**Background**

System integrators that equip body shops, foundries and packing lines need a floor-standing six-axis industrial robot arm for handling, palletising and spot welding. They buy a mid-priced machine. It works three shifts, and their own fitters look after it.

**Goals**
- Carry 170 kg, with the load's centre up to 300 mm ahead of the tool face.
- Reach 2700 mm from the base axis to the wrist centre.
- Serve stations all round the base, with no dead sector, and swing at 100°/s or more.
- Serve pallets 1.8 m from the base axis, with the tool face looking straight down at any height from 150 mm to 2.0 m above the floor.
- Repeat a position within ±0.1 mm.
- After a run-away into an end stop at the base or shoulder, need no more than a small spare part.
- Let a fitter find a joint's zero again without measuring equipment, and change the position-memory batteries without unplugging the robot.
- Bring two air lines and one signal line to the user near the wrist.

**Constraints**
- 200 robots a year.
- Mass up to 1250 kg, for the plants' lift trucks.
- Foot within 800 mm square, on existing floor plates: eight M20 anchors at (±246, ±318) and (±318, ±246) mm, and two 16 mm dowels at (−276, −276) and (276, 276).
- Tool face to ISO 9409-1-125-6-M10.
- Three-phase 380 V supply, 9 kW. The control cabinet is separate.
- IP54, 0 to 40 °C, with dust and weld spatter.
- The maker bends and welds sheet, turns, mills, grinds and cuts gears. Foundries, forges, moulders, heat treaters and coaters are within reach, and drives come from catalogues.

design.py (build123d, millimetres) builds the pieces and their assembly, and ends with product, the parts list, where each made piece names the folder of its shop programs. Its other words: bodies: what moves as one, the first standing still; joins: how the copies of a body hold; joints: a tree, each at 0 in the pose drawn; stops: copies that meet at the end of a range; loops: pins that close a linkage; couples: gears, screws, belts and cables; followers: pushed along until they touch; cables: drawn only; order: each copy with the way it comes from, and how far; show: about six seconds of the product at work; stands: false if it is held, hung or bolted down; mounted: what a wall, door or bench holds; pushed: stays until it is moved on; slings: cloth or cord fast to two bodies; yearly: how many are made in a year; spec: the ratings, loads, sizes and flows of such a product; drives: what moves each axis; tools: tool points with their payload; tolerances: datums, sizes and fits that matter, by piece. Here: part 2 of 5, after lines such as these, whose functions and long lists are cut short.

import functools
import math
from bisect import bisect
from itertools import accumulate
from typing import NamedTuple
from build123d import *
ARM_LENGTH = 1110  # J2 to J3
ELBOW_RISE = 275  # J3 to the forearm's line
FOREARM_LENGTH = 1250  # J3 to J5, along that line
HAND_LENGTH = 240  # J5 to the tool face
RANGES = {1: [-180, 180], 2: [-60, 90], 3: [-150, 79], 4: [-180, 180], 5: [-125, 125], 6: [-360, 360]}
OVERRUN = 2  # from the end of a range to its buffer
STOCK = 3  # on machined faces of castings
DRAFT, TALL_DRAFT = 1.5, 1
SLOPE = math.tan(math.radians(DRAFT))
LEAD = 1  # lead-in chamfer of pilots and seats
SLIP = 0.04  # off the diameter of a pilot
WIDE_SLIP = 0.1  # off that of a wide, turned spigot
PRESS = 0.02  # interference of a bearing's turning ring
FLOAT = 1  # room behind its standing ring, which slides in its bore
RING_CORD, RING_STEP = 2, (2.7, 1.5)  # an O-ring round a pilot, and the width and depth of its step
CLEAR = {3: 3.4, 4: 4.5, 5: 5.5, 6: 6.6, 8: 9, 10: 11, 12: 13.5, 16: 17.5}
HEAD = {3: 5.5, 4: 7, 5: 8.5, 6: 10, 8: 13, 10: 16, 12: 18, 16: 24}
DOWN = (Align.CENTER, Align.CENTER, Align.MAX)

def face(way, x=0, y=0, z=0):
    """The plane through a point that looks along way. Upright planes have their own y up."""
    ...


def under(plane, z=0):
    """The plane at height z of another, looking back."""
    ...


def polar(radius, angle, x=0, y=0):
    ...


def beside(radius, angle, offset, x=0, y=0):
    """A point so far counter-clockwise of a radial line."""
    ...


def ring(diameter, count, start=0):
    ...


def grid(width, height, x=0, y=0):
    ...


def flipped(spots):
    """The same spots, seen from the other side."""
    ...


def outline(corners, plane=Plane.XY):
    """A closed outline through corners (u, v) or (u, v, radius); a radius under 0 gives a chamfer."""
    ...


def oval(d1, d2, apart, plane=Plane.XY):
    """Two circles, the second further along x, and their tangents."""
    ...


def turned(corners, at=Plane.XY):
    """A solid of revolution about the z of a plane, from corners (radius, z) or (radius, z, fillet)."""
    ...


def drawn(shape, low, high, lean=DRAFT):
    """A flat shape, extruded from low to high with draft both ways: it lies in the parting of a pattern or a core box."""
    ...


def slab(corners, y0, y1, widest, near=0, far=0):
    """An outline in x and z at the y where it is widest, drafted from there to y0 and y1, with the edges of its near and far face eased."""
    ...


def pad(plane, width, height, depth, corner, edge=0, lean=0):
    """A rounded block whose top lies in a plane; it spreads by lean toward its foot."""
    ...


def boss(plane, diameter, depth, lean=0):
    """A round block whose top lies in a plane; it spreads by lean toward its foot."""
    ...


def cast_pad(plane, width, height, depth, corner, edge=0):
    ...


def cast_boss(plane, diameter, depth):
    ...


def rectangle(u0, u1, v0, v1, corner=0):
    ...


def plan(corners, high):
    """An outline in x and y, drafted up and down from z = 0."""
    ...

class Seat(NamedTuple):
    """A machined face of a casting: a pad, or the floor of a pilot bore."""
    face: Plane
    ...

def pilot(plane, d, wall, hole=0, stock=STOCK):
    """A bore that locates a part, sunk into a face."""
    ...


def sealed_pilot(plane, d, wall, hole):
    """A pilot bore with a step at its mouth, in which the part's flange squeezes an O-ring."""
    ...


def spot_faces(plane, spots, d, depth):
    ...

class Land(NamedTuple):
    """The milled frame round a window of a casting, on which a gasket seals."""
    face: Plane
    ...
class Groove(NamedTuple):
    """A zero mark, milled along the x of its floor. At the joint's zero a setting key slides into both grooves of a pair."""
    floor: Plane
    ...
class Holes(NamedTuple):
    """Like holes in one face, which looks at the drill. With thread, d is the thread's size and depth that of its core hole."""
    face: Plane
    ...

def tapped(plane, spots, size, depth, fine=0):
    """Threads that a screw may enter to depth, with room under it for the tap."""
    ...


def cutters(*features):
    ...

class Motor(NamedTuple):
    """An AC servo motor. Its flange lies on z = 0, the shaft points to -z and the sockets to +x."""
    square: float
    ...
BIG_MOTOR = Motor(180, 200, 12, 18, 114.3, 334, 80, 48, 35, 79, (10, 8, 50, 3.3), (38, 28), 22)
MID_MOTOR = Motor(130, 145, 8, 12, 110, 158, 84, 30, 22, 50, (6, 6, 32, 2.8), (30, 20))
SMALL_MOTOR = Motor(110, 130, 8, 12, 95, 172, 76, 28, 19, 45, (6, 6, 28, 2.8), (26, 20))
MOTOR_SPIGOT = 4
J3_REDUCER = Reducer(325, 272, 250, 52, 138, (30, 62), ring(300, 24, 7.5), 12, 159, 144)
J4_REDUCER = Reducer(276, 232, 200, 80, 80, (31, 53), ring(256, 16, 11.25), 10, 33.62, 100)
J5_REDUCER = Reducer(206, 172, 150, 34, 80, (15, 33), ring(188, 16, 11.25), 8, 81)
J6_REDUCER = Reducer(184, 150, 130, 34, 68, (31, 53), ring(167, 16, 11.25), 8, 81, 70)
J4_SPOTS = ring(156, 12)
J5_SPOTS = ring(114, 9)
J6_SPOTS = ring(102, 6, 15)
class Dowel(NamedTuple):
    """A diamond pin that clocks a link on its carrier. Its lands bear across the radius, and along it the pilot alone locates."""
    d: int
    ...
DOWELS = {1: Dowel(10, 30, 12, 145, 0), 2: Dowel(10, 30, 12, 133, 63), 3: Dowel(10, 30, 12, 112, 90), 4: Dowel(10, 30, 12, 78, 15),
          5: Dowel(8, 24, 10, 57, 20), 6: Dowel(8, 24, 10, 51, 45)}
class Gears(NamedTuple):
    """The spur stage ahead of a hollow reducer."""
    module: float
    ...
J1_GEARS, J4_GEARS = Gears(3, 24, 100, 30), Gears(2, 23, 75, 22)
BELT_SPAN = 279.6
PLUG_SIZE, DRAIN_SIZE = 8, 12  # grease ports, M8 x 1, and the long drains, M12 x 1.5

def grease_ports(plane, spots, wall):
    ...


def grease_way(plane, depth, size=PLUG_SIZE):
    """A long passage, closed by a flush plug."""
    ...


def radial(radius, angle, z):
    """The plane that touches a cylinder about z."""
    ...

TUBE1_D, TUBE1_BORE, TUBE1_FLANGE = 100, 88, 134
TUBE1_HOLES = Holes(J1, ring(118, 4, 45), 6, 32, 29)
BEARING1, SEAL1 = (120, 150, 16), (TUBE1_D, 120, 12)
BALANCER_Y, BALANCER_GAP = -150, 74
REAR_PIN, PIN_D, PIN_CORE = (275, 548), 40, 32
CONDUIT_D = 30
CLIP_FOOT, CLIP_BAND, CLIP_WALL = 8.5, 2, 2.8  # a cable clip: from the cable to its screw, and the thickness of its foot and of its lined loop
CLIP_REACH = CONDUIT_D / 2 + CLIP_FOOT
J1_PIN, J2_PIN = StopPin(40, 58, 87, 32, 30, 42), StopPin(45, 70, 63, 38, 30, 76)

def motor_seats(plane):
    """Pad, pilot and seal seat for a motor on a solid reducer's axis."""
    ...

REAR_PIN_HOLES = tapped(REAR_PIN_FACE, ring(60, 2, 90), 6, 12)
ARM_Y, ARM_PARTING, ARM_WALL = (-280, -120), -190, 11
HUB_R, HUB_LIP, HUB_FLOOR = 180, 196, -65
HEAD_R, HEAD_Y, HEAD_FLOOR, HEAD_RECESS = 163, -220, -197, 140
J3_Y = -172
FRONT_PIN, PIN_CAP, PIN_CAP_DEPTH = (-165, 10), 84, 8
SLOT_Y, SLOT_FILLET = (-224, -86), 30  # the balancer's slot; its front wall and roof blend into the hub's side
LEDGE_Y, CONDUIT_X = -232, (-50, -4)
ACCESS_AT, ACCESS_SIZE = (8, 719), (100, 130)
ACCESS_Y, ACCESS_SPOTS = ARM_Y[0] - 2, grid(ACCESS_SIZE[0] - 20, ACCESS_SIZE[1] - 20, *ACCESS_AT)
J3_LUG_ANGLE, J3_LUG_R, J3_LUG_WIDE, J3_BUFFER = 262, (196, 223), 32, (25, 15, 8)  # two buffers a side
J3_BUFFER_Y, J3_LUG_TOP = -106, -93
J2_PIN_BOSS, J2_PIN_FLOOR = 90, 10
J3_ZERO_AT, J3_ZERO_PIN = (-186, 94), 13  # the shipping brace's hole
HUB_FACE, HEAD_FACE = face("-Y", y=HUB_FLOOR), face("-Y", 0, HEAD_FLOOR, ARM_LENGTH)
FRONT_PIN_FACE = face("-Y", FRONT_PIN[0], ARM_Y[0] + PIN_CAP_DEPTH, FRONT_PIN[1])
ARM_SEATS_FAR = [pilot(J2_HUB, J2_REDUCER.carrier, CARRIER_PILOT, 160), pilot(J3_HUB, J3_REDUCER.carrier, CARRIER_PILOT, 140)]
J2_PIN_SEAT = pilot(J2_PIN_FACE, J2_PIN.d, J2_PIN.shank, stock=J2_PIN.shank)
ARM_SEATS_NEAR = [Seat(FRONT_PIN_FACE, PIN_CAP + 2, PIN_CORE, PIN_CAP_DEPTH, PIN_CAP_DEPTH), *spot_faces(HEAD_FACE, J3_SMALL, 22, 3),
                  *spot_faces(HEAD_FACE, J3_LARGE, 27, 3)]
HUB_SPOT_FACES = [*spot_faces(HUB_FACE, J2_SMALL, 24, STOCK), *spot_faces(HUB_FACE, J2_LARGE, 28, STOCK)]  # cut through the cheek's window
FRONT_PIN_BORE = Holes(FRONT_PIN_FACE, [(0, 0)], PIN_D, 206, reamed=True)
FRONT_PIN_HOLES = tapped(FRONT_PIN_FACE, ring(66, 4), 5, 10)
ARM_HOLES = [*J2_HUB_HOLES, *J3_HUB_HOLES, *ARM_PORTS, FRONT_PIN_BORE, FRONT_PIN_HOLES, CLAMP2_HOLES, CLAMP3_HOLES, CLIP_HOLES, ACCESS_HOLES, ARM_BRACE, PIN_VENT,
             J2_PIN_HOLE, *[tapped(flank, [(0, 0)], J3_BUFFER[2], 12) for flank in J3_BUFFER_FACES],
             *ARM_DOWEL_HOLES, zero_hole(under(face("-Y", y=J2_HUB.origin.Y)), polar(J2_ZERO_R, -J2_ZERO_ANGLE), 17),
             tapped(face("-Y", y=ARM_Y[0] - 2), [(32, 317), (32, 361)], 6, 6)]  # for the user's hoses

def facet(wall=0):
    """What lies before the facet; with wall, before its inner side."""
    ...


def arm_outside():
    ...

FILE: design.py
@functools.cache
def arm_rooms():
    """The beam's hollow, the balancer's slot, the recesses of both hubs and the windows."""
    near, far = ARM_Y
    with BuildPart() as hollow:
        # It reaches up into both horns beside the J3 reducer
        add(slab([(-177, 290), (-170, 380), (-162, 700), (-154, 986, 10), (-110, 936, 120), (-60, 912), (66, 912), (109, 952, 10), (60, 768, 300), (60, 290)], near + ARM_WALL,
                 far - ARM_WALL, ARM_PARTING, -6, -6))
        add(slab([(-156, 860), (-153, 1000, 12), (122, 1000, 12), (84, 860)], near + ARM_WALL, J3_Y - 5, ARM_PARTING, -6, -6))
        add(cast_boss(HEAD_FACE.offset(100), 2 * (HEAD_RECESS + ARM_WALL), 200), mode=Mode.SUBTRACT)
        add(cast_pad(face("-Y", CONDUIT_X[1], near + ARM_WALL + 1, 940), 128, 128, 68, 20))
        extrude(outline([(far - 20, 290), (-82, 290, 6), (far - 14, 424), (far - 20, 424)], face("+X", 54)), -206)
        for x, z in [*ACCESS_SPOTS, (32, 317), (32, 361)]:
            add(cast_boss(face("+Y", x, near + 14, z), 22, 14), mode=Mode.SUBTRACT)
        add([facet(ARM_WALL), cast_boss(under(J2_PIN_SEAT.face, -J2_PIN_FLOOR), J2_PIN_BOSS, J2_PIN.shank)], mode=Mode.SUBTRACT)
    with BuildPart() as slot:
        add(slab([(-300, -200), (-300, -14), (-224, -4, 8), (-218, 46, 60), (-160, 250, 40), (-20, 277, 40), (140, 277), (140, -200)], *SLOT_Y, BALANCER_Y, far=SLOT_FILLET))
        for way, side in (("+Y", -1), ("-Y", 1)):
            add(cast_boss(face(way, FRONT_PIN[0], BALANCER_Y + side * BALANCER_GAP / 2, FRONT_PIN[1]), 68, 40), mode=Mode.SUBTRACT)
        add(cast_boss(under(J2_PIN_SEAT.face, -J2_PIN_FLOOR), J2_PIN_BOSS, J2_PIN.shank), mode=Mode.SUBTRACT)
    with BuildPart() as cheek:  # lightens the near cheek from inside
        add(slab([(-206, 104, 10), (-176, 274, 10), (58, 274, 10), (58, 176, 10), (-90, 174, 60), (-160, 96, 10)], near + 14, SLOT_Y[0] + 4, SLOT_Y[0] + 4, -5))
        add([pad(face("-Y", CONDUIT_X[0], near, 290), 136, 160, 80, 12), facet(ARM_WALL)], mode=Mode.SUBTRACT)
    with BuildPart() as hub:
        add(turned([(0, STOCK), (154, STOCK, -4), (157, 26), (0, 26)], HUB_FACE))
        add(cast_boss(face("-Y", FRONT_PIN[0], -120, FRONT_PIN[1]), 74, 80), mode=Mode.SUBTRACT)
        for angle in (63, 303):  # ribs between the groups of screws
            u, w = polar(1, angle)
            add(cast_pad(Plane((110 * u, HUB_FLOOR - 10, 110 * w), x_dir=(u, 0, w), z_dir=(0, -1, 0)), 110, 16, 14, 5, 3), mode=Mode.SUBTRACT)
    with BuildPart() as head:
        with BuildSketch(HEAD_FACE):
            Circle(HEAD_RECESS)
        extrude(amount=100, taper=-DRAFT)
        add(slab(rectangle(-160, 160, 900, ARM_LENGTH - 127), near - 30, near + ARM_WALL, near + ARM_WALL), mode=Mode.SUBTRACT)
        for angle in (90, 210, 330):  # pads under the groups of screws
            corners = [(*polar(r, angle + a), radius)
                       for r, a, radius in ((134, -42, 8), (146, -20, 100), (146, 20, 100), (134, 42, 8), (98, 36, 12), (70, 16, 12), (70, -16, 12), (98, -36, 12))]
            extrude(outline(corners, HEAD_FACE), STOCK, taper=DRAFT, mode=Mode.SUBTRACT)
        add(cast_boss(Plane(HEAD_FACE.from_local_coords((44, 36, 3)), (1, 0, 0), (0, -1, 0)), 28, 5), mode=Mode.SUBTRACT)
    with BuildPart() as rooms:
        add([hollow.part, slot.part, cheek.part, hub.part, head.part])
        add(cast_pad(face("-Y", CONDUIT_X[1], LEDGE_Y, 1000), 70, 96, 40, 6), mode=Mode.SUBTRACT)
        add(cast_pad(face("-Y", CONDUIT_X[0], LEDGE_Y, 310), 76, 112, 18, 6), mode=Mode.SUBTRACT)
        add(slab([(-146, 84, 8), (-84, 158, 150), (38, 160, 10), (26, 60, 160), (-92, -14, 16), (-112, 20, 20), (-114, 54, 20)], near - 10, SLOT_Y[0] + 5, SLOT_Y[0] + 5))  # reaches the hub's screws
        add(slab([(CONDUIT_X[0] - 57, 221, 6), (CONDUIT_X[0] + 57, 221, 6), (CONDUIT_X[0] + 57, 371, 34), (CONDUIT_X[0] - 57, 371, 34)], near - 10, LEDGE_Y, LEDGE_Y))
        add(cast_pad(face("-Y", ACCESS_AT[0], near - 10, ACCESS_AT[1]), 57, 95, 40, 14))
        add(pad(face("-X", -260, BALANCER_Y, 62), 76, 84, 60, 34))  # window ahead of the balancer's eye
        add(boss(FRONT_PIN_FACE.offset(20), PIN_CORE, FRONT_PIN_BORE.depth + 16))
    return rooms.part


def make_upper_arm():
    with BuildPart() as arm:
        add(arm_outside())
        add(arm_rooms(), mode=Mode.SUBTRACT)
        add(cutters(*ARM_SEATS_FAR, J2_PIN_SEAT, *ARM_SEATS_NEAR, *HUB_SPOT_FACES), mode=Mode.SUBTRACT)
        add(cutters(*ARM_HOLES), mode=Mode.SUBTRACT)
    return arm.part


# ---------------------------------------------------------------- elbow housing, about J3
BARREL_R, BARREL_FRONT, J4_X, MOTOR4_X = 146, -279, -322, -180
ELBOW_R, ELBOW_Y, MOTOR3_Y = 182, (-90, 39), 45
J3, MOTOR3 = under(face("-Y", y=J3_Y)), face("+Y", y=MOTOR3_Y)
J3_SEAT = under(J3, J3_REDUCER.flange[1])
J4 = Plane((J4_X, 0, ELBOW_RISE), x_dir=(0, 0, 1), z_dir=(1, 0, 0))
J4_SEAT, MOTOR4 = under(J4, J4_REDUCER.flange[1]), face("+X", MOTOR4_X, 0, ELBOW_RISE + J4_GEARS.apart)
GEAR4_Z = 84  # the centre gear's front, from the carrier's face
TUBE4_D, TUBE4_BORE, TUBE4_FLANGE = 60, 52, 96
BEARING4, SEAL4 = (80, 100, 10), (TUBE4_D, 80, 8)
BEARING4_Z = GEAR4_Z + J4_GEARS.width + 2
DOG4_FACE, DOG4_HUB, DOG4_NOSE, DOG4_REACH, DOG4_SWING = face("-X", BARREL_FRONT, 0, ELBOW_RISE - 196), 30, 22, 35, 42
CLAMP4_FACE = Plane((-72, -150, 244), x_dir=(polar(1, -28)[0], 0, polar(1, -28)[1]), z_dir=(0, -1, 0))
# The conduit runs on from the clip on that face's plate, turns in under the J4 motor, and ends in a second one on the wall
END_WAY = Vector(-0.25, 0.93, -0.28).normalized()
CONDUIT_END = CLAMP4_FACE.from_local_coords((-94, 52.5, 20.8)) + 104 * END_WAY
END_CLIP = Plane(CONDUIT_END - 12 * END_WAY, x_dir=Vector(1, 0, 0).cross(END_WAY), z_dir=END_WAY.cross(Vector(1, 0, 0).cross(END_WAY)))
END_CLIP = END_CLIP.shift_origin(END_CLIP.origin + CLIP_REACH * END_CLIP.x_dir).offset(-CONDUIT_D / 2 - CLIP_WALL)
J3_STOP_ANGLES = (J3_LUG_ANGLE - RANGES[3][0] + OVERRUN, J3_LUG_ANGLE - RANGES[3][1] - OVERRUN)  # of the lug, when its buffers touch
J3_STOP_Y = -117
WALL4_X = MOTOR4_X - 4
HARNESS_D = 22  # the wrist harness
COUPLER_FOOT, COUPLER_Y, COUPLER_SPOTS = face("+X", MOTOR4_X), HARNESS_D / 2 + CLIP_WALL, [(48, 254), (48, 284)]  # seat, near face and screws of the bracket for its couplers

ELBOW_SEATS_NEAR = [Seat(J3_SEAT, 2 * 170 + 4, J3_REDUCER.body - 2 * STOCK), pilot(J3_SEAT, J3_REDUCER.body, 18, stock=0)]
ELBOW_SEATS_FAR = motor_seats(MOTOR3)
ELBOW_SEATS_FRONT = [Seat(J4_SEAT, J4_REDUCER.outside + 2, J4_REDUCER.body - 2 * STOCK), pilot(J4_SEAT, J4_REDUCER.body, 14, stock=0),
                     pilot(under(J4, BEARING4_Z + 2), BEARING4[1], BEARING4[2] - 2 + FLOAT, 94, STOCK - FLOAT),
                     pilot(under(J4, BEARING4_Z + BEARING4[2] + 3), SEAL4[1], SEAL4[2], TUBE4_D + 4)]
ELBOW_SEATS_REAR = [Seat(MOTOR4, MID_MOTOR.square + 10, 70), *sealed_pilot(MOTOR4, MID_MOTOR.pilot, 6, 70)]
J3_CASE_HOLES = tapped(J3_SEAT, J3_REDUCER.case_spots, 12, 23)
MOTOR3_HOLES = tapped(MOTOR3, BIG_MOTOR.spots, 12, 17)
J3_PORTS = grease_ports(face("+Y", y=ELBOW_Y[1] + 1), [(-112, 0), (112, 0)], 28)
J4_CASE_HOLES = tapped(J4_SEAT, flipped(J4_REDUCER.case_spots), 10, 13)
MOTOR4_HOLES = tapped(MOTOR4, MID_MOTOR.spots, 8, 13)
J4_PORTS = grease_ports(face("+X", WALL4_X, 0, ELBOW_RISE), [(-88, -12), (88, 12)], 30)
DOG4_HOLE = tapped(DOG4_FACE, [(0, 0)], 12, 18)
DOG4_STOP_R, J4_BUFFER = 42, (HEAD[12], 26, 12)  # the dog's flanks meet the heads of two screws, each in a buffer sleeve
DOG4_STOP_ANGLE = DOG4_SWING + math.degrees(math.acos((DOG4_HUB - DOG4_NOSE) / 2 / DOG4_REACH) - math.acos((DOG4_HUB + J4_BUFFER[1]) / 2 / DOG4_STOP_R))
DOG4_STOP_HOLES = tapped(DOG4_FACE, [polar(DOG4_STOP_R, 90 + side * DOG4_STOP_ANGLE) for side in (-1, 1)], 12, 16)
CLAMP4_HOLES = tapped(CLAMP4_FACE, [(-18, 0), (18, 0)], 6, 10)
DOG4_SEAT = Seat(face("-X", *(DOG4_FACE.origin + (0, 0, 24))), 160)
END_CLIP_HOLE, COUPLER_HOLES = tapped(END_CLIP, [(0, 0)], 6, 10), tapped(COUPLER_FOOT, COUPLER_SPOTS, 6, 12)
SIDE_PADS, TOP_PADS = [(-216, ELBOW_RISE + 30), (-216, ELBOW_RISE - 30)], [(-240, -40), (-240, 40)]  # for the user's fittings
ELBOW_HOLES = [J3_CASE_HOLES, MOTOR3_HOLES, J3_PORTS, J4_CASE_HOLES, MOTOR4_HOLES, J4_PORTS, DOG4_HOLE, DOG4_STOP_HOLES, CLAMP4_HOLES, END_CLIP_HOLE, COUPLER_HOLES,
               tapped(face("-Y", y=-BARREL_R - 2), [(x + s * 13, z) for x, z in SIDE_PADS for s in (-1, 1)], 6, 8),
               tapped(face("+Z", z=ELBOW_RISE + BARREL_R + 3), [(x + s * 13, y) for x, y in TOP_PADS for s in (-1, 1)], 5, 7),
               Holes(face("-Y", y=J3_STOP_Y), [J3_ZERO_AT], J3_ZERO_PIN, 22, reamed=True)]
ELBOW_ZERO = Groove(face("-Y", BARREL_FRONT + 14, -BARREL_R, ELBOW_RISE), 32, 2)


def j3_stop(end, radius, back=0):
    """A point of the rear (0) or front (1) stop, so far behind the face that the buffers meet; it lies in the parting, from where that face is drafted."""
    return beside(radius, J3_STOP_ANGLES[end], (1 - 2 * end) * (J3_LUG_WIDE / 2 + J3_BUFFER[1] + J3_BUFFER_Y * SLOPE + back))


@functools.cache
def elbow_outside():
    ring_face, seat = under(face("-Y")), J3_SEAT.origin.Y
    with BuildPart() as cowl:  # runs out under the J4 motor
        for x, y, z, r in ((WALL4_X - 4, 0, ELBOW_RISE, BARREL_R - 1), (-120, -2, ELBOW_RISE - 6, 140), (-50, -10, ELBOW_RISE - 34, 118),
                           (30, -22, ELBOW_RISE - 110, 66)):
            with BuildSketch(face("+X", x, y, z)):
                Circle(r)
        loft()
        extrude(outline([(WALL4_X - 8, 450), (WALL4_X - 8, 345), (-170, 326, 20), (-128, 282, 40), (-60, 268, 100), (40, 214), (40, 450)], face("-Y")), 160, both=True,
                mode=Mode.SUBTRACT)
    with BuildPart() as dog_pad:
        extrude(outline([(-56, 76), (-55, -2, 12), (0, -18, 16), (55, -2, 12), (56, 76)], DOG4_FACE.offset(STOCK)), -40)
        add(slab(rectangle(BARREL_FRONT - STOCK, BARREL_FRONT + 33, 40, 170), -60, 60, 0), mode=Mode.INTERSECT)
    with BuildPart() as elbow:
        add(turned([(0, BARREL_FRONT - J4_X), (BARREL_R, BARREL_FRONT - J4_X, -1.5), (BARREL_R, WALL4_X - J4_X, 5), (0, WALL4_X - J4_X)], J4))
        add([cowl.part, dog_pad.part])
        add(turned([(0, seat - STOCK), (169, seat - STOCK), (170, ELBOW_Y[0] - 4), (ELBOW_R - 1, ELBOW_Y[0] - 2, -4), (ELBOW_R + 1, 0), (ELBOW_R, ELBOW_Y[1] + 1, 26),
                    (0, ELBOW_Y[1] + 1)], ring_face))
        add([cast_pad(plane.offset(STOCK), side, side, depth, corner) for plane, side, depth, corner in ((MOTOR3, 184, 20, 30), (MOTOR4, 134, 34, 24))])
        add(slab([(-153, -96), (-267, 134, 20), (-267, 230), (-20, 227, 40), (93, 187, 120), (161, 70), (0, 0)], ELBOW_Y[0] + 2, ELBOW_Y[1] - 4, 0, 12, 12))
        add(slab([j3_stop(0, 171), (*j3_stop(0, 239), 7), (*j3_stop(0, 231, 33), 11), j3_stop(0, 153, 59)], J3_STOP_Y, 0, 0, -2))
        add(slab([j3_stop(1, 171), (*j3_stop(1, 239), 7), (*j3_stop(1, 229, 45), 30), (*j3_stop(1, 191, 89), 12), j3_stop(1, 143, 79)], J3_STOP_Y, 0, 0, -2))
        add(slab([polar(172, 48), (*polar(212, 51), 7), (*polar(212, 59), 7), polar(172, 62)], ELBOW_Y[0] + 4, 0, 0, -2))
        for x, z in SIDE_PADS:
            add(cast_pad(face("-Y", x, -BARREL_R - 2, z), 44, 22, 16, 5, -1.2))
        for x, y in TOP_PADS:
            add(cast_pad(face("+Z", x, y, ELBOW_RISE + BARREL_R + 3), 44, 22, 20, 5, -1.2))
        add(cast_pad(face("-Y", BARREL_FRONT + 15, -BARREL_R - 2, ELBOW_RISE), 26, 20, 6, 2))  # zero mark
        add(cast_pad(CLAMP4_FACE, 56, 22, 48, 6))
    return elbow.part


@functools.cache
def j3_room():
    body3, seat = J3_REDUCER.body / 2, J3_SEAT.origin.Y
    return turned([(0, seat - 20), (body3 - STOCK, seat - 20), (body3 - STOCK, seat + 15), (body3 + 3, seat + 17), (body3 + 4, seat + 40, -4), (163, seat + 48, -6), (165, 0),
                   (164, ELBOW_Y[1] - 15, -13), (132, ELBOW_Y[1] - 15), (122, ELBOW_Y[1] - 26), (29, ELBOW_Y[1] - 26), (29, MOTOR3_Y + 20), (0, MOTOR3_Y + 20)], under(face("-Y")))


@functools.cache
def neck_pocket():
    """In the neck's far side."""
    with BuildPart() as pocket:
        add(slab([(-160, -30), (-237, 126, 10), (-100, 160), (-60, 100)], ELBOW_Y[0] + 18, ELBOW_Y[1] + 10, ELBOW_Y[1] + 10))
        add(cast_boss(face("+Y", y=100), 2 * ELBOW_R - 1, 200), mode=Mode.SUBTRACT)
        add(boss(face("+X", 0, 0, ELBOW_RISE), 2 * BARREL_R + 4, 300), mode=Mode.SUBTRACT)
    return pocket.part


@functools.cache
def elbow_rooms():
    """The two gear rooms, the cable trough and the pocket."""
    body4, seat4, top = J4_REDUCER.body / 2, J4_REDUCER.flange[1], BEARING4_Z + BEARING4[2]
    with BuildPart() as trough:
        for x, y, z, width, height in ((WALL4_X, 0, 320, 250, 340), (-110, -4, 326, 240, 340), (-30, -14, 368, 172, 340), (50, -24, 372, 80, 340)):
            with BuildSketch(face("+X", x, y, z)):
                RectangleRounded(width, height, width * 0.48)
        loft(ruled=True)
        add(cast_pad(MOTOR4.offset(STOCK), 134, 134, 34, 24), mode=Mode.SUBTRACT)
        add(cast_pad(COUPLER_FOOT.shift_origin((MOTOR4_X, COUPLER_SPOTS[0][0], sum(z for _, z in COUPLER_SPOTS) / 2)), 26, 64, 8, 6), mode=Mode.SUBTRACT)
    with BuildPart() as rooms:
        add(turned([(0, 30), (J4_REDUCER.outside / 2 + 2, 30), (J4_REDUCER.outside / 2 + 2, seat4 - STOCK), (body4 - STOCK, seat4 - STOCK), (body4 - STOCK, seat4 + 11),
                    (body4 + 3, seat4 + 13), (body4 + 3, GEAR4_Z, -4), (126, GEAR4_Z + 4, -6), (126, BEARING4_Z + 2, -6),
                    (BEARING4[1] / 2 - STOCK, BEARING4_Z + 2), (BEARING4[1] / 2 - STOCK, top + 3), (SEAL4[1] / 2 - STOCK, top + 3), (SEAL4[1] / 2 - STOCK, top + 8),
                    (TUBE4_D / 2 + 2, top + 8), (TUBE4_D / 2 + 2, 150), (0, 150)], J4))
        add(boss(MOTOR4.offset(10), 70, 74))
        add([j3_room(), neck_pocket(), trough.part])
    return rooms.part


@functools.cache
def elbow_casting():
    with BuildPart() as elbow:
        add(elbow_outside())
        add(elbow_rooms(), mode=Mode.SUBTRACT)
        add(cast_boss(END_CLIP, 20, 22))
    return elbow.part


def make_elbow_housing():
    with BuildPart() as elbow:
        add(elbow_casting())
        add(pad(MOTOR4.offset(STOCK), ELBOW_SEATS_REAR[0].d, ELBOW_SEATS_REAR[0].d, STOCK, 10), mode=Mode.SUBTRACT)
        add(cutters(*ELBOW_SEATS_NEAR, *ELBOW_SEATS_FAR, *ELBOW_SEATS_FRONT, *ELBOW_SEATS_REAR[1:], DOG4_SEAT, ELBOW_ZERO), mode=Mode.SUBTRACT)
        add(cutters(*ELBOW_HOLES), mode=Mode.SUBTRACT)
    return elbow.part


# ---------------------------------------------------------------- lofted bodies
def section(x, y0, y1, z0, z1, n, slope):
    """The outline across X at x, y0 to y1 wide and z0 to z1 high. n: 2 an ellipse, 3 full, 6 nearly square.
    Both halves lean in from the middle by slope, the draft."""
    y, half, mid, edges = (y0 + y1) / 2, (y1 - y0) / 2, (z0 + z1) / 2, []
    turns = [k * math.pi / 400 for k in range(401)]
    rise = [abs(math.sin(t)) ** (2 / n) if 0 < k < 400 else 0 for k, t in enumerate(turns)]
    for high in (z1 - mid, z0 - mid):
        lean = min(slope * abs(high), 0.6 * half)
        fine = [Vector(x, y + (half - lean * r) * math.copysign(abs(math.cos(t)) ** (2 / n), math.cos(t)), mid + high * r) for t, r in zip(turns, rise)]
        run = [0, *accumulate((b - a).length for a, b in zip(fine, fine[1:]))]
        spots = [(bisect(run, s := run[-1] * k / 12) - 1, s) for k in range(1, 12)]
        points = [fine[0], *(fine[i] + (fine[i + 1] - fine[i]) * ((s - run[i]) / (run[i + 1] - run[i])) for i, s in spots), fine[-1]]
        ways = [Vector(0, -lean, way * high).normalized() * (run[-1] / 12) for way in (1, -1)]
        edges.append(Edge.make_spline(points, ways, parameters=list(range(13)), scale=False))
    return Wire(edges)


def even(rows):
    """Rows at even steps, on curves that pass through the given ones and never overshoot them: a loft through uneven sections bulges."""
    steps = [math.hypot(b[0] - a[0], max(abs(v - u) for u, v in zip(a[1:5], b[1:5]))) for a, b in zip(rows, rows[1:])]
    rates = [[(v - u) / h for u, v in zip(a, b)] for a, b, h in zip(rows, rows[1:], steps)]
    slopes = [rates[0], *([2 * p * q / (p + q) if p * q > 0 else 0 for p, q in zip(a, b)] for a, b in zip(rates, rates[1:])), rates[-1]]
    out, count = [], min(max(round(sum(steps) / 15), 20), 40)
    for i in range(count):
        s, k = i * sum(steps) / (count - 1), 0
        while k < len(steps) - 1 and s > steps[k]:
            s, k = s - steps[k], k + 1
        t, h = s / steps[k], steps[k]
        out.append([(1 + 2 * t) * (1 - t) ** 2 * a + t * (1 - t) ** 2 * h * p + t * t * (3 - 2 * t) * b + t * t * (t - 1) * h * q
                    for a, b, p, q in zip(rows[k], rows[k + 1], slopes[k], slopes[k + 1])])
    return out


def slants(rows):
    """For each row, how steeply its four sides run along X."""
    near = [(rows[max(k - 1, 0)], rows[min(k + 1, len(rows) - 1)]) for k in range(len(rows))]
    return [[(b[i] - a[i]) / (b[0] - a[0]) for i in range(1, 5)] for a, b in near]


def body(rows, wall=0):
    """A smooth solid along X through rows (x, y0, y1, z0, z1, n); with wall, the room inside it."""
    rows = even([(r[0], *(side + way * wall * math.hypot(1, s) for side, way, s in zip(r[1:5], (1, -1, 1, -1), slant)), r[5]) for r, slant in zip(rows, slants(rows))])
    steep = [min(math.hypot(1, max(abs(slant[0]), abs(slant[1]))), 4) for slant in slants(rows)]
    return Solid.make_loft([section(*r, SLOPE * s) for r, s in zip(rows, steep)])


# ---------------------------------------------------------------- forearm, about the wrist centre
ADAPTER_WEB, ADAPTER_SPIGOT, ADAPTER_END = 28, 200, 41
ROOT_X, ROOT_R, ROOT_THICK = FOREARM_LENGTH + J4_X - ADAPTER_WEB, 147, 30
ROOT_SPOTS = ring(262, 12)

FOREARM_WALL = 9
WRIST_Y, WRIST_D = (-190, -99), (216, 198)  # the cheek that carries J5
J5_Y, BELT_FLOOR = -92, -146
J5 = face("-Y", y=J5_Y)
J5_COLLAR = (106, -158)  # round the reducer, for its screws: radius, and y of its end
J5_SEAT, MOTOR5 = under(J5, J5_REDUCER.flange[1]), under(face("-Y", BELT_SPAN, BELT_FLOOR))
COVER_FACE = face("-Y", y=WRIST_Y[0])
COVER_SPOTS = [(-101, 0), (BELT_SPAN + 91, 0), *[(x, s * z) for x, z in ((8, 100.5), (126, 96.5), (244, 92.5)) for s in (-1, 1)]]
TOOL_FACE, TOOL_SPOTS = face("-Y", 465, -176), [(x, s * z) for x, z in ((-57, 49), (57, 36)) for s in (-1, 1)]
MOTOR_PLATE_THICK, MOTOR_PLATE_NOSE = 8, (49, 84)  # from the motor's axis to the centre of its nose, and that one's radius
CAM_R, CAM_THROW, CAM_THICK = 16, 4, 6  # the eccentric that pushes that nose to tension the belt
TENSION_X = BELT_SPAN - MOTOR_PLATE_NOSE[0] - math.sqrt((MOTOR_PLATE_NOSE[1] + CAM_R) ** 2 - CAM_THROW ** 2)
SLIDE, SLIDE_SPOTS = 3, [(x, s * z) for x, z in ((178, 46), (262, 74.5)) for s in (-1, 1)]
TUBE_ROWS = [(104, -166, -108, -80, 80, 4), (150, -166, -74, -84, 84, 4), (190, -166, 4, -86, 86, 3.5), (226, -166, 58, -93, 93, 3.5), (270, -162, 84, -104, 104, 3.5),
             (325, -154, 92, -111, 111, 3.4),
             (415, -130, 96, -111, 111, 2.8), (520, -104, 98, -102, 102, 2.2), (616, -98, 98, -98, 98, 2), (717, -102, 102, -102, 102, 2), (800, -111, 111, -111, 111, 2),
             (ROOT_X - 15, -121, 121, -121, 121, 2)]
FIN_ROWS = [(270, -184, -60, -96, 96, 9), (340, -184, -50, -95, 95, 9), (400, -174, -40, -86, 86, 9), (470, -172, -40, -73, 73, 9), (540, -166, -40, -61, 61, 8),
            (630, -130, -40, -56, 56, 7), (730, -84, -40, -52, 52, 6)]

ROOT_FACE = face("+X", ROOT_X)
HATCH_FACE, HATCH_SIZE, HATCH_WINDOW = face("+Y", 396, 102), (152, 128), (120, 96)  # a hand reaches the J5 plugs here
HATCH_SPOTS = [(u, v) for u in (-64, 0, 64) for v in (-56, 56)]
HATCH_LAND = Land(HATCH_FACE, [(*grid(HATCH_SIZE[0] + 4, HATCH_SIZE[1] + 4)[k], 12) for k in (0, 2, 3, 1)], 18)
TOOL_LAND = Land(TOOL_FACE, [(x + 15 * math.copysign(1, x), z + 15 * math.copysign(1, z), 16) for x, z in (TOOL_SPOTS[k] for k in (0, 2, 3, 1))], 27)
FOREARM_SEATS_NEAR = [Seat(COVER_FACE, WRIST_D[0] + 4, 186, second=(WRIST_D[1] + 4, BELT_SPAN)), Seat(face("-Y", 222, BELT_FLOOR), 170, second=(165, BELT_SPAN - 222)),
                      Seat(face("-Y", TENSION_X, BELT_FLOOR), 46)]
FOREARM_SEATS_FAR = [Seat(J5_SEAT, J5_REDUCER.outside + 2, J5_REDUCER.body - 2 * STOCK, WRIST_Y[1] - J5_SEAT.origin.Y),
                     pilot(J5_SEAT, J5_REDUCER.body, J5_SEAT.origin.Y - J5_COLLAR[1] + 1, stock=0)]
ROOF_STOCK = 6  # on a face that is drafted from the parting, at its ridge
FOREARM_SEATS_ROOT = [Seat(ROOT_FACE, 2 * ROOT_R + 6, 180, stock=ROOF_STOCK), pilot(ROOT_FACE, ADAPTER_SPIGOT, 6, 180, 6)]
WASHER_LAND = 120.5  # the flange's back is faced down to this radius
FOREARM_ZERO = Groove(face("+Y", -WRIST_D[0] / 2 + 2, WRIST_Y[1] - 7), 14, 7)
ROOT_DOWEL = Dowel(10, 30, 12, 131, 15)
ROOT_HOLES = Holes(ROOT_FACE, ROOT_SPOTS, CLEAR[10], ROOT_THICK + 4)
J5_CASE_HOLES = tapped(J5_SEAT, J5_REDUCER.case_spots, 8, 22)
COVER_HOLES = tapped(COVER_FACE, COVER_SPOTS, 5, 10)
TOOL_HOLES, TOOL_WINDOW = tapped(TOOL_FACE, TOOL_SPOTS, 5, 11), (92, 74)
TENSION_HOLE = tapped(face("-Y", TENSION_X, BELT_FLOOR), [(0, 0)], 6, 13)
SLIDE_HOLES = Holes(face("-Y", y=BELT_FLOOR), SLIDE_SPOTS, 6, 19, 16)
HATCH_HOLES = tapped(HATCH_FACE, HATCH_SPOTS, 5, 9)
HAND_BUNDLE_D, HAND_BUNDLE_Z = 12, -26  # the two J6 leads in one clip
HARNESS_HOLE = tapped(face("-Y", 498, HARNESS_D / 2 + CLIP_WALL, HARNESS_D / 2 + CLIP_FOOT), [(0, 0)], 6, 10)
HAND_CLIP_HOLE = tapped(face("+Y", 268, HATCH_FACE.origin.Y, HAND_BUNDLE_Z + HAND_BUNDLE_D / 2 + CLIP_FOOT), [(0, 0)], 6, 10)
CHEEK_PORTS = Holes(face("+Y", y=WRIST_Y[1] - STOCK), [(-118, -72), (-118, 72)], PLUG_SIZE, 51, 15, fine=1)  # drain the belt room
CHEEK_SPOT_FACES = spot_faces(CHEEK_PORTS.face, CHEEK_PORTS.spots, 22, 9)
TOP_BOSSES = [face("+Z", 385, y, z) for y, z in ((0, 118), (-52, 115))]  # for the user's hose holder
JACK_HOLES = Holes(ROOT_FACE, ring(262, 2, 75), 8, ROOT_THICK + 6, ROOT_THICK + 3)  # to press the forearm off its pilot
FOREARM_DOWEL_HOLE = ROOT_DOWEL.socket(Plane(ROOT_FACE.origin, J4.x_dir, J4.z_dir))
FOREARM_HOLES = [CHEEK_PORTS, JACK_HOLES, ROOT_HOLES, J5_CASE_HOLES, COVER_HOLES, TOOL_HOLES, TENSION_HOLE, SLIDE_HOLES, HATCH_HOLES, HARNESS_HOLE, HAND_CLIP_HOLE,
                 FOREARM_DOWEL_HOLE, *[tapped(top, [(0, 0)], 8, 10) for top in TOP_BOSSES]]


@functools.cache
def forearm_outside():
    with BuildPart() as cheek:
        extrude(oval(*WRIST_D, BELT_SPAN, COVER_FACE.offset(STOCK)), WRIST_Y[0] - WRIST_Y[1] - STOCK)
        add(plan(rectangle(-120, 400, WRIST_Y[0] - 10, WRIST_Y[1]), 120), mode=Mode.INTERSECT)
        fillet([edge for edge in cheek.edges() if edge.bounding_box().max.Y < WRIST_Y[1] + 1 and edge.bounding_box().min.Y > WRIST_Y[1] - 4 and edge.bounding_box().size.Z > 1], 6)
    with BuildPart() as flange:
        add(turned([(0, -ROOT_THICK - ROOF_STOCK), (ROOT_R, -ROOT_THICK - ROOF_STOCK, -8), (ROOT_R, ROOF_STOCK), (0, ROOF_STOCK)], ROOT_FACE))
        add(plan(rectangle(ROOT_X - ROOT_THICK - ROOF_STOCK + 0.1, ROOT_X + ROOF_STOCK - 0.1, -160, 160), 150), mode=Mode.INTERSECT)
    with BuildPart() as forearm:
        add(body(TUBE_ROWS))
        add(body(FIN_ROWS))
        add([cheek.part, flange.part])
        extrude(outline(TOOL_LAND.corners, TOOL_FACE), -24, taper=-DRAFT)
        add([cast_boss(top, 20, 16) for top in TOP_BOSSES])
        add(cast_pad(HATCH_FACE, HATCH_SIZE[0] + 4, HATCH_SIZE[1] + 4, 34, 12))
        add([TOOL_LAND.stock(), HATCH_LAND.stock()])
        add(cast_boss(HAND_CLIP_HOLE.face, 20, 26))
    return forearm.part


@functools.cache
def forearm_rooms():
    """The tube's hollow, the belt room and the seats of the J5 drive."""
    with BuildPart() as hollow:
        add(body(TUBE_ROWS[1:], FOREARM_WALL))
        extrude(outline(rectangle(100, 384, -120, 120), face("-Y", y=BELT_FLOOR + 14)), 70, mode=Mode.SUBTRACT)
        add([cast_boss(under(top, -26), 20, 20) for top in TOP_BOSSES], mode=Mode.SUBTRACT)
        add([boss(HARNESS_HOLE.face, 22, 90), boss(HAND_CLIP_HOLE.face, 20, 26)], mode=Mode.SUBTRACT)
        add(pad(face("-Y", 154, BELT_FLOOR + 12), 28, 100, 23, 10))
        add(body([(378, -158, -60, -70, 70, 6), (470, -157, -60, -57, 57, 6), (540, -148, -60, -48, 48, 5), (640, -106, -60, -41, 41, 5)]))
    with BuildPart() as belt_room:
        extrude(oval(188, 168, BELT_SPAN, face("-Y", y=BELT_FLOOR - STOCK)), 60)
        add(boss(face("-Y", y=J5_COLLAR[1]), 2 * J5_COLLAR[0], 20), mode=Mode.SUBTRACT)
    with BuildPart() as rooms:
        add(hollow.part)
        add(boss(ROOT_FACE.offset(20), 180, 60))
        add([belt_room.part, pad(HATCH_FACE.offset(10), *HATCH_WINDOW, 50, 14)])
        seat, flange = J5_REDUCER.flange[1] - STOCK, J5_REDUCER.outside / 2 + 1 - STOCK
        add(turned([(0, -10), (flange, -10), (flange, seat), (J5_REDUCER.body / 2 - STOCK, seat), (J5_REDUCER.body / 2 - STOCK, 70), (0, 70)], J5))
        with BuildSketch(face("-Y", BELT_SPAN, BELT_FLOOR - 10)):  # lets the motor through, and slide
            with Locations((-SLIDE / 2, 0)):
                SlotCenterToCenter(SLIDE, 167)
            with Locations((7, 0)):
                Rectangle(MID_MOTOR.square + 28, MID_MOTOR.square + 6, mode=Mode.INTERSECT)
        extrude(amount=-80)
        add(pad(TOOL_FACE.offset(10), *TOOL_WINDOW, 50, 12))
    return rooms.part


def make_forearm():
    with BuildPart() as forearm:
        add(forearm_outside())
        add(forearm_rooms(), mode=Mode.SUBTRACT)
        add(cutters(*FOREARM_SEATS_NEAR, *FOREARM_SEATS_FAR, *FOREARM_SEATS_ROOT, *CHEEK_SPOT_FACES, TOOL_LAND, HATCH_LAND, FOREARM_ZERO), mode=Mode.SUBTRACT)
        add(turned([(WASHER_LAND, 0), (ROOT_R + 1, 0), (ROOT_R + 1, ROOF_STOCK + 1), (WASHER_LAND, ROOF_STOCK + 1)], under(ROOT_FACE, -ROOT_THICK)), mode=Mode.SUBTRACT)
        add(cutters(*FOREARM_HOLES), mode=Mode.SUBTRACT)
    return forearm.part


# ---------------------------------------------------------------- J4 adapter ring, about the J4 carrier
def ring_step(d, z):
    """The turned mouth of a bore that runs up from z, with the step for its O-ring."""
    wide, deep = RING_STEP
    return [(d / 2 + wide, z), (d / 2 + wide, z + deep), (d / 2 + LEAD / 2, z + deep), (d / 2, z + deep + LEAD / 2)]


ADAPTER_FRONT = face("-Z", z=-ADAPTER_WEB)
ADAPTER_ROOT_HOLES = tapped(ADAPTER_FRONT, ROOT_SPOTS, 10, 18)
ADAPTER_CARRIER_HOLES = Holes(ADAPTER_FRONT, flipped(J4_SPOTS), CLEAR[12], ADAPTER_WEB + 3)
TUBE4_HOLES = tapped(ADAPTER_FRONT, ring(82, 4, 45), 5, 10)
ADAPTER_NECK, ADAPTER_SKIRT, J4_LUG_R = 142, (121, J4_REDUCER.outside / 2 + 2), 181
ADAPTER_PARTING, J4_LUG = 22, (26, 12)  # the stop lug's back, and its width at root and tip
J4_DRAIN_R, J4_DRAIN_ANGLE = 39, 255
J4_DRAIN = grease_way(radial(ADAPTER_NECK + 0.5, J4_DRAIN_ANGLE, -18), ADAPTER_NECK - J4_DRAIN_R + 1, DRAIN_SIZE)
ADAPTER_DOWEL_HOLES = [DOWELS[4].socket(Plane.XY), ROOT_DOWEL.seat(ADAPTER_FRONT)]
ADAPTER_HOLES = [ADAPTER_ROOT_HOLES, ADAPTER_CARRIER_HOLES, TUBE4_HOLES, *ADAPTER_DOWEL_HOLES, J4_DRAIN, Holes(Plane.XY, [polar(J4_DRAIN_R, J4_DRAIN_ANGLE)], 6, 18)]
ADAPTER_ZERO = Groove(radial(BARREL_R, 90, 29), 28, 2.5)
ADAPTER_FRONT_PROFILE = [(ADAPTER_NECK, -ADAPTER_WEB), ((ADAPTER_SPIGOT - WIDE_SLIP) / 2, -ADAPTER_WEB), ((ADAPTER_SPIGOT - WIDE_SLIP) / 2, -ADAPTER_WEB - 4),
                         ((ADAPTER_SPIGOT - WIDE_SLIP) / 2 - LEAD, -ADAPTER_WEB - 5),
                         (90, -ADAPTER_WEB - 5), (90, -ADAPTER_WEB), *ring_step(TUBE4_D, -ADAPTER_WEB)]
ADAPTER_BACK_PROFILE = [(TUBE4_D / 2, 0), (J4_REDUCER.carrier / 2, 0), (J4_REDUCER.carrier / 2, 4), (J4_REDUCER.carrier / 2 + LEAD, 5), (ADAPTER_SKIRT[0], 5),
                        (ADAPTER_SKIRT[0], 18), (ADAPTER_SKIRT[1], 18), (ADAPTER_SKIRT[1], ADAPTER_END), (BARREL_R, ADAPTER_END)]


def adapter_blank(front, back):
    """The ring between the profiles of its two ends; its outside stays as cast."""
    with BuildPart() as lug:
        root, tip = (wide / 2 for wide in J4_LUG)
        extrude(outline([(BARREL_R - 5, -root - 1), (J4_LUG_R, -tip, 3), (J4_LUG_R, tip, 3), (BARREL_R - 5, root + 1)],
                        face("-Z", z=ADAPTER_PARTING)), 34, taper=DRAFT)
        extrude(outline([(BARREL_R - 9, -12), (J4_LUG_R + 2, 10), (J4_LUG_R + 2, -13), (BARREL_R - 9, -13)], face("-Y")), 20, both=True, mode=Mode.SUBTRACT)
    with BuildPart() as adapter:
        add(turned([*back, (BARREL_R + 0.5, ADAPTER_PARTING), (BARREL_R - 0.3, -8), (ADAPTER_NECK + 0.4, -13), *front]))
        add(lug.part)
        add(drawn(outline(rectangle(-10, 10, BARREL_R - 4, BARREL_R + 2.5), face("+Z", z=ADAPTER_PARTING)), -29, 18))  # zero mark
    return adapter.part


def make_adapter_ring():
    with BuildPart() as adapter:
        add(adapter_blank(ADAPTER_FRONT_PROFILE, ADAPTER_BACK_PROFILE))
        add(cutters(*ADAPTER_HOLES, ADAPTER_ZERO), mode=Mode.SUBTRACT)
    return adapter.part


# ---------------------------------------------------------------- belt cover, on the face that seats
COVER_HEIGHT, COVER_RIM, COVER_SLOPE, COVER_WALL, COVER_LAND = 31, 7, 27, 5, 6
COVER_OUTSIDE = [(-STOCK, 1), (COVER_RIM, 1.5), (COVER_RIM + 10, 9), (COVER_HEIGHT - 3, COVER_SLOPE - 7), (COVER_HEIGHT, COVER_SLOPE)]
COVER_SEAT = Seat(face("-Z"), WRIST_D[0] + 4, 176, second=(WRIST_D[1] + 4, BELT_SPAN))
COVER_SINKS = spot_faces(face("+Z", z=COVER_LAND), COVER_SPOTS, 10.5, 14)
COVER_SCREW_HOLES = Holes(face("+Z", z=COVER_LAND), COVER_SPOTS, CLEAR[5], COVER_LAND + 3)


def cover_shape(levels):
    """Ruled between outlines, each at a height and so far inside the cheek's."""
    with BuildPart() as shape:
        loft([oval(WRIST_D[0] - 2 * inset, WRIST_D[1] - 2 * inset, BELT_SPAN, face("+Z", z=z)) for z, inset in levels], ruled=True)
    return shape.part


@functools.cache
def cover_casting():
    with BuildPart() as cover:
        add(cover_shape(COVER_OUTSIDE))
        add(cover_shape([(-STOCK - 1, 15), (COVER_RIM + 6, 16), (COVER_HEIGHT - COVER_WALL - 2, COVER_SLOPE - 3), (COVER_HEIGHT - COVER_WALL, COVER_SLOPE + 3)]),
            mode=Mode.SUBTRACT)
    return cover.part


def make_belt_cover():
    with BuildPart() as cover:
        add(cover_casting())
        add(cutters(COVER_SEAT, *COVER_SINKS), mode=Mode.SUBTRACT)
        add(cutters(COVER_SCREW_HOLES), mode=Mode.SUBTRACT)
    return cover.part


# ---------------------------------------------------------------- tilt body, about the wrist centre
FLANGE_D, FLANGE_THICK = 172, 27
TILT_R, TILT_FRONT, TILT_SPIGOT, TILT_HUB = 93, -130, 152, 164
J6 = face("+X", FLANGE_THICK - HAND_LENGTH)
MOTOR6 = face("+X", TILT_FRONT)
TILT_FACE, TILT_SIDE = face("-X", TILT_FRONT), J5.offset(4)
TILT_SEATS_FRONT = [Seat(TILT_FACE, 2 * TILT_R + 6, 146, stock=ROOF_STOCK), pilot(TILT_FACE, TILT_SPIGOT, 5, 146, 5)]
TILT_SEATS_SIDE = [Seat(TILT_SIDE, TILT_HUB + 6, stock=ROOF_STOCK), pilot(TILT_SIDE, J5_REDUCER.carrier, 4, stock=4)]
TILT_CASE_HOLES = tapped(TILT_FACE, J6_REDUCER.case_spots, 8, 13)
TILT_CARRIER_HOLES = tapped(J5, J5_SPOTS, 10, 18)
TILT_POST = face("+Z", -HAND_BUNDLE_D / 2 - CLIP_FOOT, 140, -HAND_BUNDLE_D / 2 - CLIP_WALL)  # holds the J6 leads on the axis of J5
TILT_CLIP_HOLE, TILT_BOSS = Holes(TILT_POST, [(0, 0)], 6, 20, 17), face("+Z", -116, 0, TILT_R + 2)
TILT_DOWEL_HOLE = DOWELS[5].socket(J5)
TILT_HOLES = [TILT_CASE_HOLES, TILT_CARRIER_HOLES, TILT_DOWEL_HOLE, TILT_CLIP_HOLE, tapped(TILT_BOSS, [(0, 0)], 6, 8)]
TILT_ZERO = Groove(face("-Y", -116, 2 - TILT_R), 30, 2)


@functools.cache
def tilt_outside():
    front, hub = TILT_FRONT - ROOF_STOCK, TILT_SIDE.origin.Y - ROOF_STOCK
    with BuildPart() as tilt:
        add(turned([(0, front - 1), (TILT_R, front - 1), (TILT_R, -96, 60), (85, -40, 60), (83, 38), (0, 38)], face("+X")))
        for way, side in (("-Z", 1), ("+Z", -1)):  # two pockets, with a rib between them
            add(cast_pad(face(way, -69, -92, side * 9), 78, 40, 90, 3, 3), mode=Mode.SUBTRACT)
        add(turned([(0, 36), (TILT_HUB / 2 - 16, 36), (TILT_HUB / 2 + 1, 40), (TILT_HUB / 2, 1 - hub), (0, 1 - hub)], face("-Y")))
        add(plan([(front, 100), (front, hub), (90, hub), (90, -43), (44, -43), (-13, 20, 40), (-13, 100)], 100), mode=Mode.INTERSECT)  # bares the motor's sockets
        extrude(outline([(-26, -72), (-9, 9, 6), (9, 9, 6), (9, -12, 6), (0, -40, 20), (0, -72)], TILT_POST), -14, taper=DRAFT)
        add(cast_boss(TILT_BOSS, 22, 10))  # for the user's hose holder
    return tilt.part


@functools.cache
def tilt_rooms():
    """The J6 motor's room."""
    with BuildPart() as room:
        add(boss(face("+X", 130), 148, 310))
        add(plan(rectangle(TILT_FRONT - 45, 125, -60, 80), 80), mode=Mode.INTERSECT)
    return room.part


def make_tilt_body():
    with BuildPart() as tilt:
        add(tilt_outside())
        add(tilt_rooms(), mode=Mode.SUBTRACT)
        add(cutters(*TILT_SEATS_FRONT, *TILT_SEATS_SIDE, TILT_ZERO), mode=Mode.SUBTRACT)
        add(cutters(*TILT_HOLES), mode=Mode.SUBTRACT)
    return tilt.part


# ---------------------------------------------------------------- gears, tubes and other turned pieces
BACKLASH = 0.02  # of the module, off each gear: 0.06 mm at full reach for J1; a gear shop hones the flanks after hardening, which the programs leave out


def teeth(module, count, plane=Plane.XY):
    """Involute teeth of 20 degrees; the first one points along x."""
    pitch, pressure = module * count / 2, math.radians(20)
    base, tip, root = pitch * math.cos(pressure), pitch + module, pitch - 1.25 * module
    involute = lambda a: math.tan(a) - a
    half = lambda r: math.degrees((math.pi / 2 - BACKLASH) / count + involute(pressure) - involute(math.acos(min(base / r, 1))))
    low = max(base, root)
    middle, edges = (low + tip) / 2, []
    for k in range(count):
        at, following = 360 * k / count, 360 * (k + 1) / count
        flanks = [[polar(r, at + side * half(r)) for r in (low, middle, tip)] for side in (-1, 1)]
        edges += [Edge.make_three_point_arc(*flanks[0]), Edge.make_line(flanks[0][2], flanks[1][2]), Edge.make_three_point_arc(*flanks[1][::-1])]
        gap = [flanks[1][0], *([polar(root, at + half(low)), polar(root, following - half(low))] if low > root else []), polar(low, following - half(low))]
        edges += [Edge.make_line(a, b) for a, b in zip(gap, gap[1:])]
    return plane.from_local_coords(Face(Wire(edges)))


def keyway(motor, plane=Plane.XY):
    width, reach = motor.key[0], motor.shaft_d / 2 + motor.key[3]
    return outline([(0, -width / 2), (reach, -width / 2), (reach, width / 2), (0, width / 2)], plane)


class Wheel(NamedTuple):
    """A centre gear: it is screwed to a reducer's input sleeve and runs in a bearing round the cable tube."""
    gears: Gears
    bore: float
    recess: float
    bearing: tuple
    spots: list
    screw: int

    @property
    def profile(self):
        tip, wide, seat = self.gears.module * (self.gears.wheel + 2) / 2, self.gears.width, (self.bearing[0] + PRESS) / 2
        top = wide + 2 + self.bearing[2]
        return [(self.bore / 2, 5), (self.recess / 2, 5), (self.recess / 2, LEAD), (self.recess / 2 + LEAD, 0), (tip, 0), (tip, wide), (seat + 3, wide),
                (seat + 3, wide + 2), (seat, wide + 2),
                (seat, top - LEAD), (seat - LEAD, top), (self.bore / 2, top)]

    @property
    def holes(self):
        return Holes(face("+Z", z=self.gears.width), self.spots, CLEAR[self.screw], self.gears.width + 3)


WHEEL1, WHEEL4 = Wheel(J1_GEARS, 106, 140, BEARING1, ring(200, 6, 30), 8), Wheel(J4_GEARS, 64, 84, BEARING4, ring(108, 6, 30), 6)
SINK = 2.24  # a countersunk head, in diameters


def centre_gear(wheel):
    gears, head = wheel.gears, SINK * wheel.screw / 2
    with BuildPart() as gear:
        add(turned(wheel.profile))
        extrude(teeth(gears.module, gears.wheel, Plane.XY.offset(-1)), 80, mode=Mode.INTERSECT)
        add(cutters(wheel.holes), mode=Mode.SUBTRACT)
        with Locations(*wheel.holes.places()):
            Cone(1, head, head - 1, align=DOWN, mode=Mode.SUBTRACT)
    return gear.part


def make_j1_centre_gear():
    return centre_gear(WHEEL1)


def make_j4_centre_gear():
    return centre_gear(WHEEL4)


class Pinion(NamedTuple):
    """A motor's pinion; its hub's end, on z = 0, seats on the shaft's shoulder."""
    gears: Gears
    motor: Motor
    hub: float
    length: float
    recess: float  # for the end washer

    @property
    def profile(self):
        tip, bore, start = self.gears.module * (self.gears.pinion + 2) / 2, self.motor.shaft_d / 2, self.length - self.gears.width - 2
        mouth = [(16, self.length), (16, self.length - self.recess), (bore, self.length - self.recess)] if self.recess else [(bore, self.length)]
        return [(bore, LEAD), (bore + LEAD, 0), (self.hub / 2, 0), (self.hub / 2, start), (tip, start), (tip, self.length), *mouth]


SHAFT_SHOULDER = MOTOR_SPIGOT + 1
PINION1, PINION4 = Pinion(J1_GEARS, BIG_MOTOR, 56, 75, 0), Pinion(J4_GEARS, MID_MOTOR, 40, 54, 8)


def pinion(size):
    with BuildPart() as gear:
        add(turned(size.profile))
        extrude(teeth(size.gears.module, size.gears.pinion, Plane.XY.offset(-1)), size.length + 2, mode=Mode.INTERSECT)
        extrude(keyway(size.motor), size.length, mode=Mode.SUBTRACT)
    return gear.part


def make_j1_pinion():
    return pinion(PINION1)


def make_j4_pinion():
    return pinion(PINION4)


class Tube(NamedTuple):
    """A cable tube: its flange seats on z = 0, and its end runs in a lip seal."""
    d: float
    bore: float
    flange: float
    thick: float  # of the flange; under 0 if it lies below z = 0
    spigot: float
    length: float
    spots: list
    screw: int

    @property
    def profile(self):
        r, bore, low, high = (self.d - SLIP) / 2, self.bore / 2, min(self.thick, 0), max(self.thick, 0)
        foot = [(r - LEAD, -self.spigot), (r, LEAD - self.spigot), (r, 0)] if self.spigot else []
        bottom = -self.spigot if self.spigot else low
        return [(bore, bottom + 2), (bore + 2, bottom), *foot, (self.flange / 2, low), (self.flange / 2, high), (r, high), (r, self.length - 3), (r - 1, self.length),
                (bore + 1, self.length), (bore, self.length - 1)]

    @property
    def holes(self):
        return Holes(face("+Z", z=self.thick) if self.thick > 0 else face("-Z", z=self.thick), self.spots, CLEAR[self.screw], abs(self.thick) + 2)


TUBE1 = Tube(TUBE1_D, TUBE1_BORE, TUBE1_FLANGE, 8, 5, 198, TUBE1_HOLES.spots, 6)
TUBE4 = Tube(TUBE4_D, TUBE4_BORE, TUBE4_FLANGE, -6, 0, 166, TUBE4_HOLES.spots, 5)


def cable_tube(size):
    with BuildPart() as tube:
        add(turned(size.profile))
        add(cutters(size.holes), mode=Mode.SUBTRACT)
    return tube.part


def make_j1_cable_tube():
    return cable_tube(TUBE1)


def make_j4_cable_tube():
    return cable_tube(TUBE4)


# The disc between the J6 reducer and its motor; the motor's flange lies on z = 0
DISC6_THICK, DISC6_WEB = TILT_FRONT - J6.origin.X - J6_REDUCER.flange[1], 14
DISC6_PROFILE = [(20, MOTOR_SPIGOT + 1), (SMALL_MOTOR.pilot / 2, MOTOR_SPIGOT + 1), *ring_step(SMALL_MOTOR.pilot, 0)[::-1], (73, 0), (73, -4),
                 ((TILT_SPIGOT - WIDE_SLIP) / 2 - 0.5, -4), ((TILT_SPIGOT - WIDE_SLIP) / 2, -3.5),
                 ((TILT_SPIGOT - WIDE_SLIP) / 2, 0), (TILT_R, 0), (TILT_R, DISC6_THICK), (J6_REDUCER.body / 2 + LEAD, DISC6_THICK),
                 (J6_REDUCER.body / 2, DISC6_THICK - LEAD), (J6_REDUCER.body / 2, DISC6_WEB), (20, DISC6_WEB)]
DISC6_SEATS = [pilot(face("+Z", z=DISC6_THICK), J6_REDUCER.body, DISC6_THICK - DISC6_WEB, 40), pilot(face("-Z", z=RING_STEP[1]), SMALL_MOTOR.pilot, MOTOR_SPIGOT + 1 - RING_STEP[1])]
DISC6_MOTOR_HOLES = Holes(face("-Z"), SMALL_MOTOR.spots, 8, DISC6_WEB + 6, DISC6_WEB + 3)
J6_INLET = grease_way(radial(TILT_R, 0, DISC6_WEB), TILT_R - 32)  # runs on as a channel in the web's face
DISC6_HOLES = [DISC6_MOTOR_HOLES, Holes(face("+Z", z=DISC6_THICK), J6_REDUCER.case_spots, CLEAR[8], DISC6_THICK + 3), J6_INLET]


def make_j6_motor_disc():
    with BuildPart() as disc:
        add(turned(DISC6_PROFILE))
        add(cutters(*DISC6_HOLES), mode=Mode.SUBTRACT)
    return disc.part


# Tool flange, ISO 9409-1-125-6-M10; its back lies on z = 0
FLANGE_SPIGOT, FLANGE_PILOT, FLANGE_PILOT_DEPTH, FLANGE_CIRCLE, FLANGE_SINK = 60, 80, 8, 125, 11
FLANGE_FACE = face("+Z", z=FLANGE_THICK)
FLANGE_PROFILE = [(0, -5), ((FLANGE_SPIGOT - SLIP) / 2 - LEAD, -5), ((FLANGE_SPIGOT - SLIP) / 2, -4), ((FLANGE_SPIGOT - SLIP) / 2, 0), (FLANGE_D / 2 - 1, 0),
                  (FLANGE_D / 2, 1), (FLANGE_D / 2, FLANGE_THICK - 2),
                  (FLANGE_D / 2 - 2, FLANGE_THICK), (FLANGE_PILOT / 2 + LEAD, FLANGE_THICK), (FLANGE_PILOT / 2, FLANGE_THICK - LEAD),
                  (FLANGE_PILOT / 2, FLANGE_THICK - FLANGE_PILOT_DEPTH), (0, FLANGE_THICK - FLANGE_PILOT_DEPTH)]
FLANGE_SINKS = spot_faces(FLANGE_FACE.offset(-FLANGE_SINK), flipped(J6_SPOTS), 17.5, FLANGE_SINK)
FLANGE_SCREW_HOLES = Holes(FLANGE_FACE.offset(-FLANGE_SINK), flipped(J6_SPOTS), CLEAR[10], FLANGE_THICK - FLANGE_SINK + 3)
J6_DRAIN_R, J6_DRAIN_ANGLE = 15, 67.5
J6_DRAIN = grease_way(radial(FLANGE_D / 2, J6_DRAIN_ANGLE, 9), FLANGE_D / 2 - J6_DRAIN_R - 1)
FLANGE_DOWEL_HOLE = DOWELS[6].socket(face("-Z"))
FLANGE_HOLES = [FLANGE_SCREW_HOLES, tapped(FLANGE_FACE, ring(FLANGE_CIRCLE, 6, 30), 10, 15), Holes(FLANGE_FACE, [(FLANGE_CIRCLE / 2, 0)], 10, 14, reamed=True),
                FLANGE_DOWEL_HOLE, J6_DRAIN, Holes(face("-Z", z=-5), [polar(J6_DRAIN_R, -J6_DRAIN_ANGLE)], 6, 14)]
FLANGE_ZERO = Groove(face("-Z", 2 - FLANGE_D / 2, 0, 3), 12, 3)


def make_tool_flange():
    with BuildPart() as flange:
        add(turned(FLANGE_PROFILE))
        add(cutters(*FLANGE_SINKS, *FLANGE_HOLES, FLANGE_ZERO), mode=Mode.SUBTRACT)
    return flange.part


def pin_profile(length, cap, thick):
    """A balancer pin, its flange above z = 0."""
    r = (PIN_D - SLIP) / 2
    return [(0, -length), (r - 1, -length), (r, 3 - length), (r, -3), (r - 0.5, -3), (r - 0.5, 0), (cap / 2, 0), (cap / 2, thick - LEAD), (cap / 2 - LEAD, thick),
            (0, thick)]


REAR_CAP = 8
FRONT_PIN_PROFILE, REAR_PIN_PROFILE = pin_profile(202, PIN_CAP, PIN_CAP_DEPTH), pin_profile(142, 76, REAR_CAP)
FRONT_CAP_HOLES = [Holes(face("+Z", z=PIN_CAP_DEPTH), FRONT_PIN_HOLES.spots, CLEAR[5], PIN_CAP_DEPTH + 2),
                   Holes(face("+Z", z=PIN_CAP_DEPTH), ring(66, 2, 45), 6, PIN_CAP_DEPTH + 5, PIN_CAP_DEPTH + 2)]  # and two to jack it out
REAR_CAP_HOLES = [Holes(face("+Z", z=REAR_CAP), REAR_PIN_HOLES.spots, CLEAR[6], REAR_CAP + 2)]


def make_front_pin():
    with BuildPart() as pin:
        add(turned(FRONT_PIN_PROFILE))
        add(cutters(*FRONT_CAP_HOLES), mode=Mode.SUBTRACT)
        with Locations(*FRONT_CAP_HOLES[0].places()):
            Cone(1, SINK * 2.5, SINK * 2.5 - 1, align=DOWN, mode=Mode.SUBTRACT)
    return pin.part


def make_rear_pin():
    with BuildPart() as pin:
        add(turned(REAR_PIN_PROFILE))
        add(cutters(*REAR_CAP_HOLES), mode=Mode.SUBTRACT)
    return pin.part
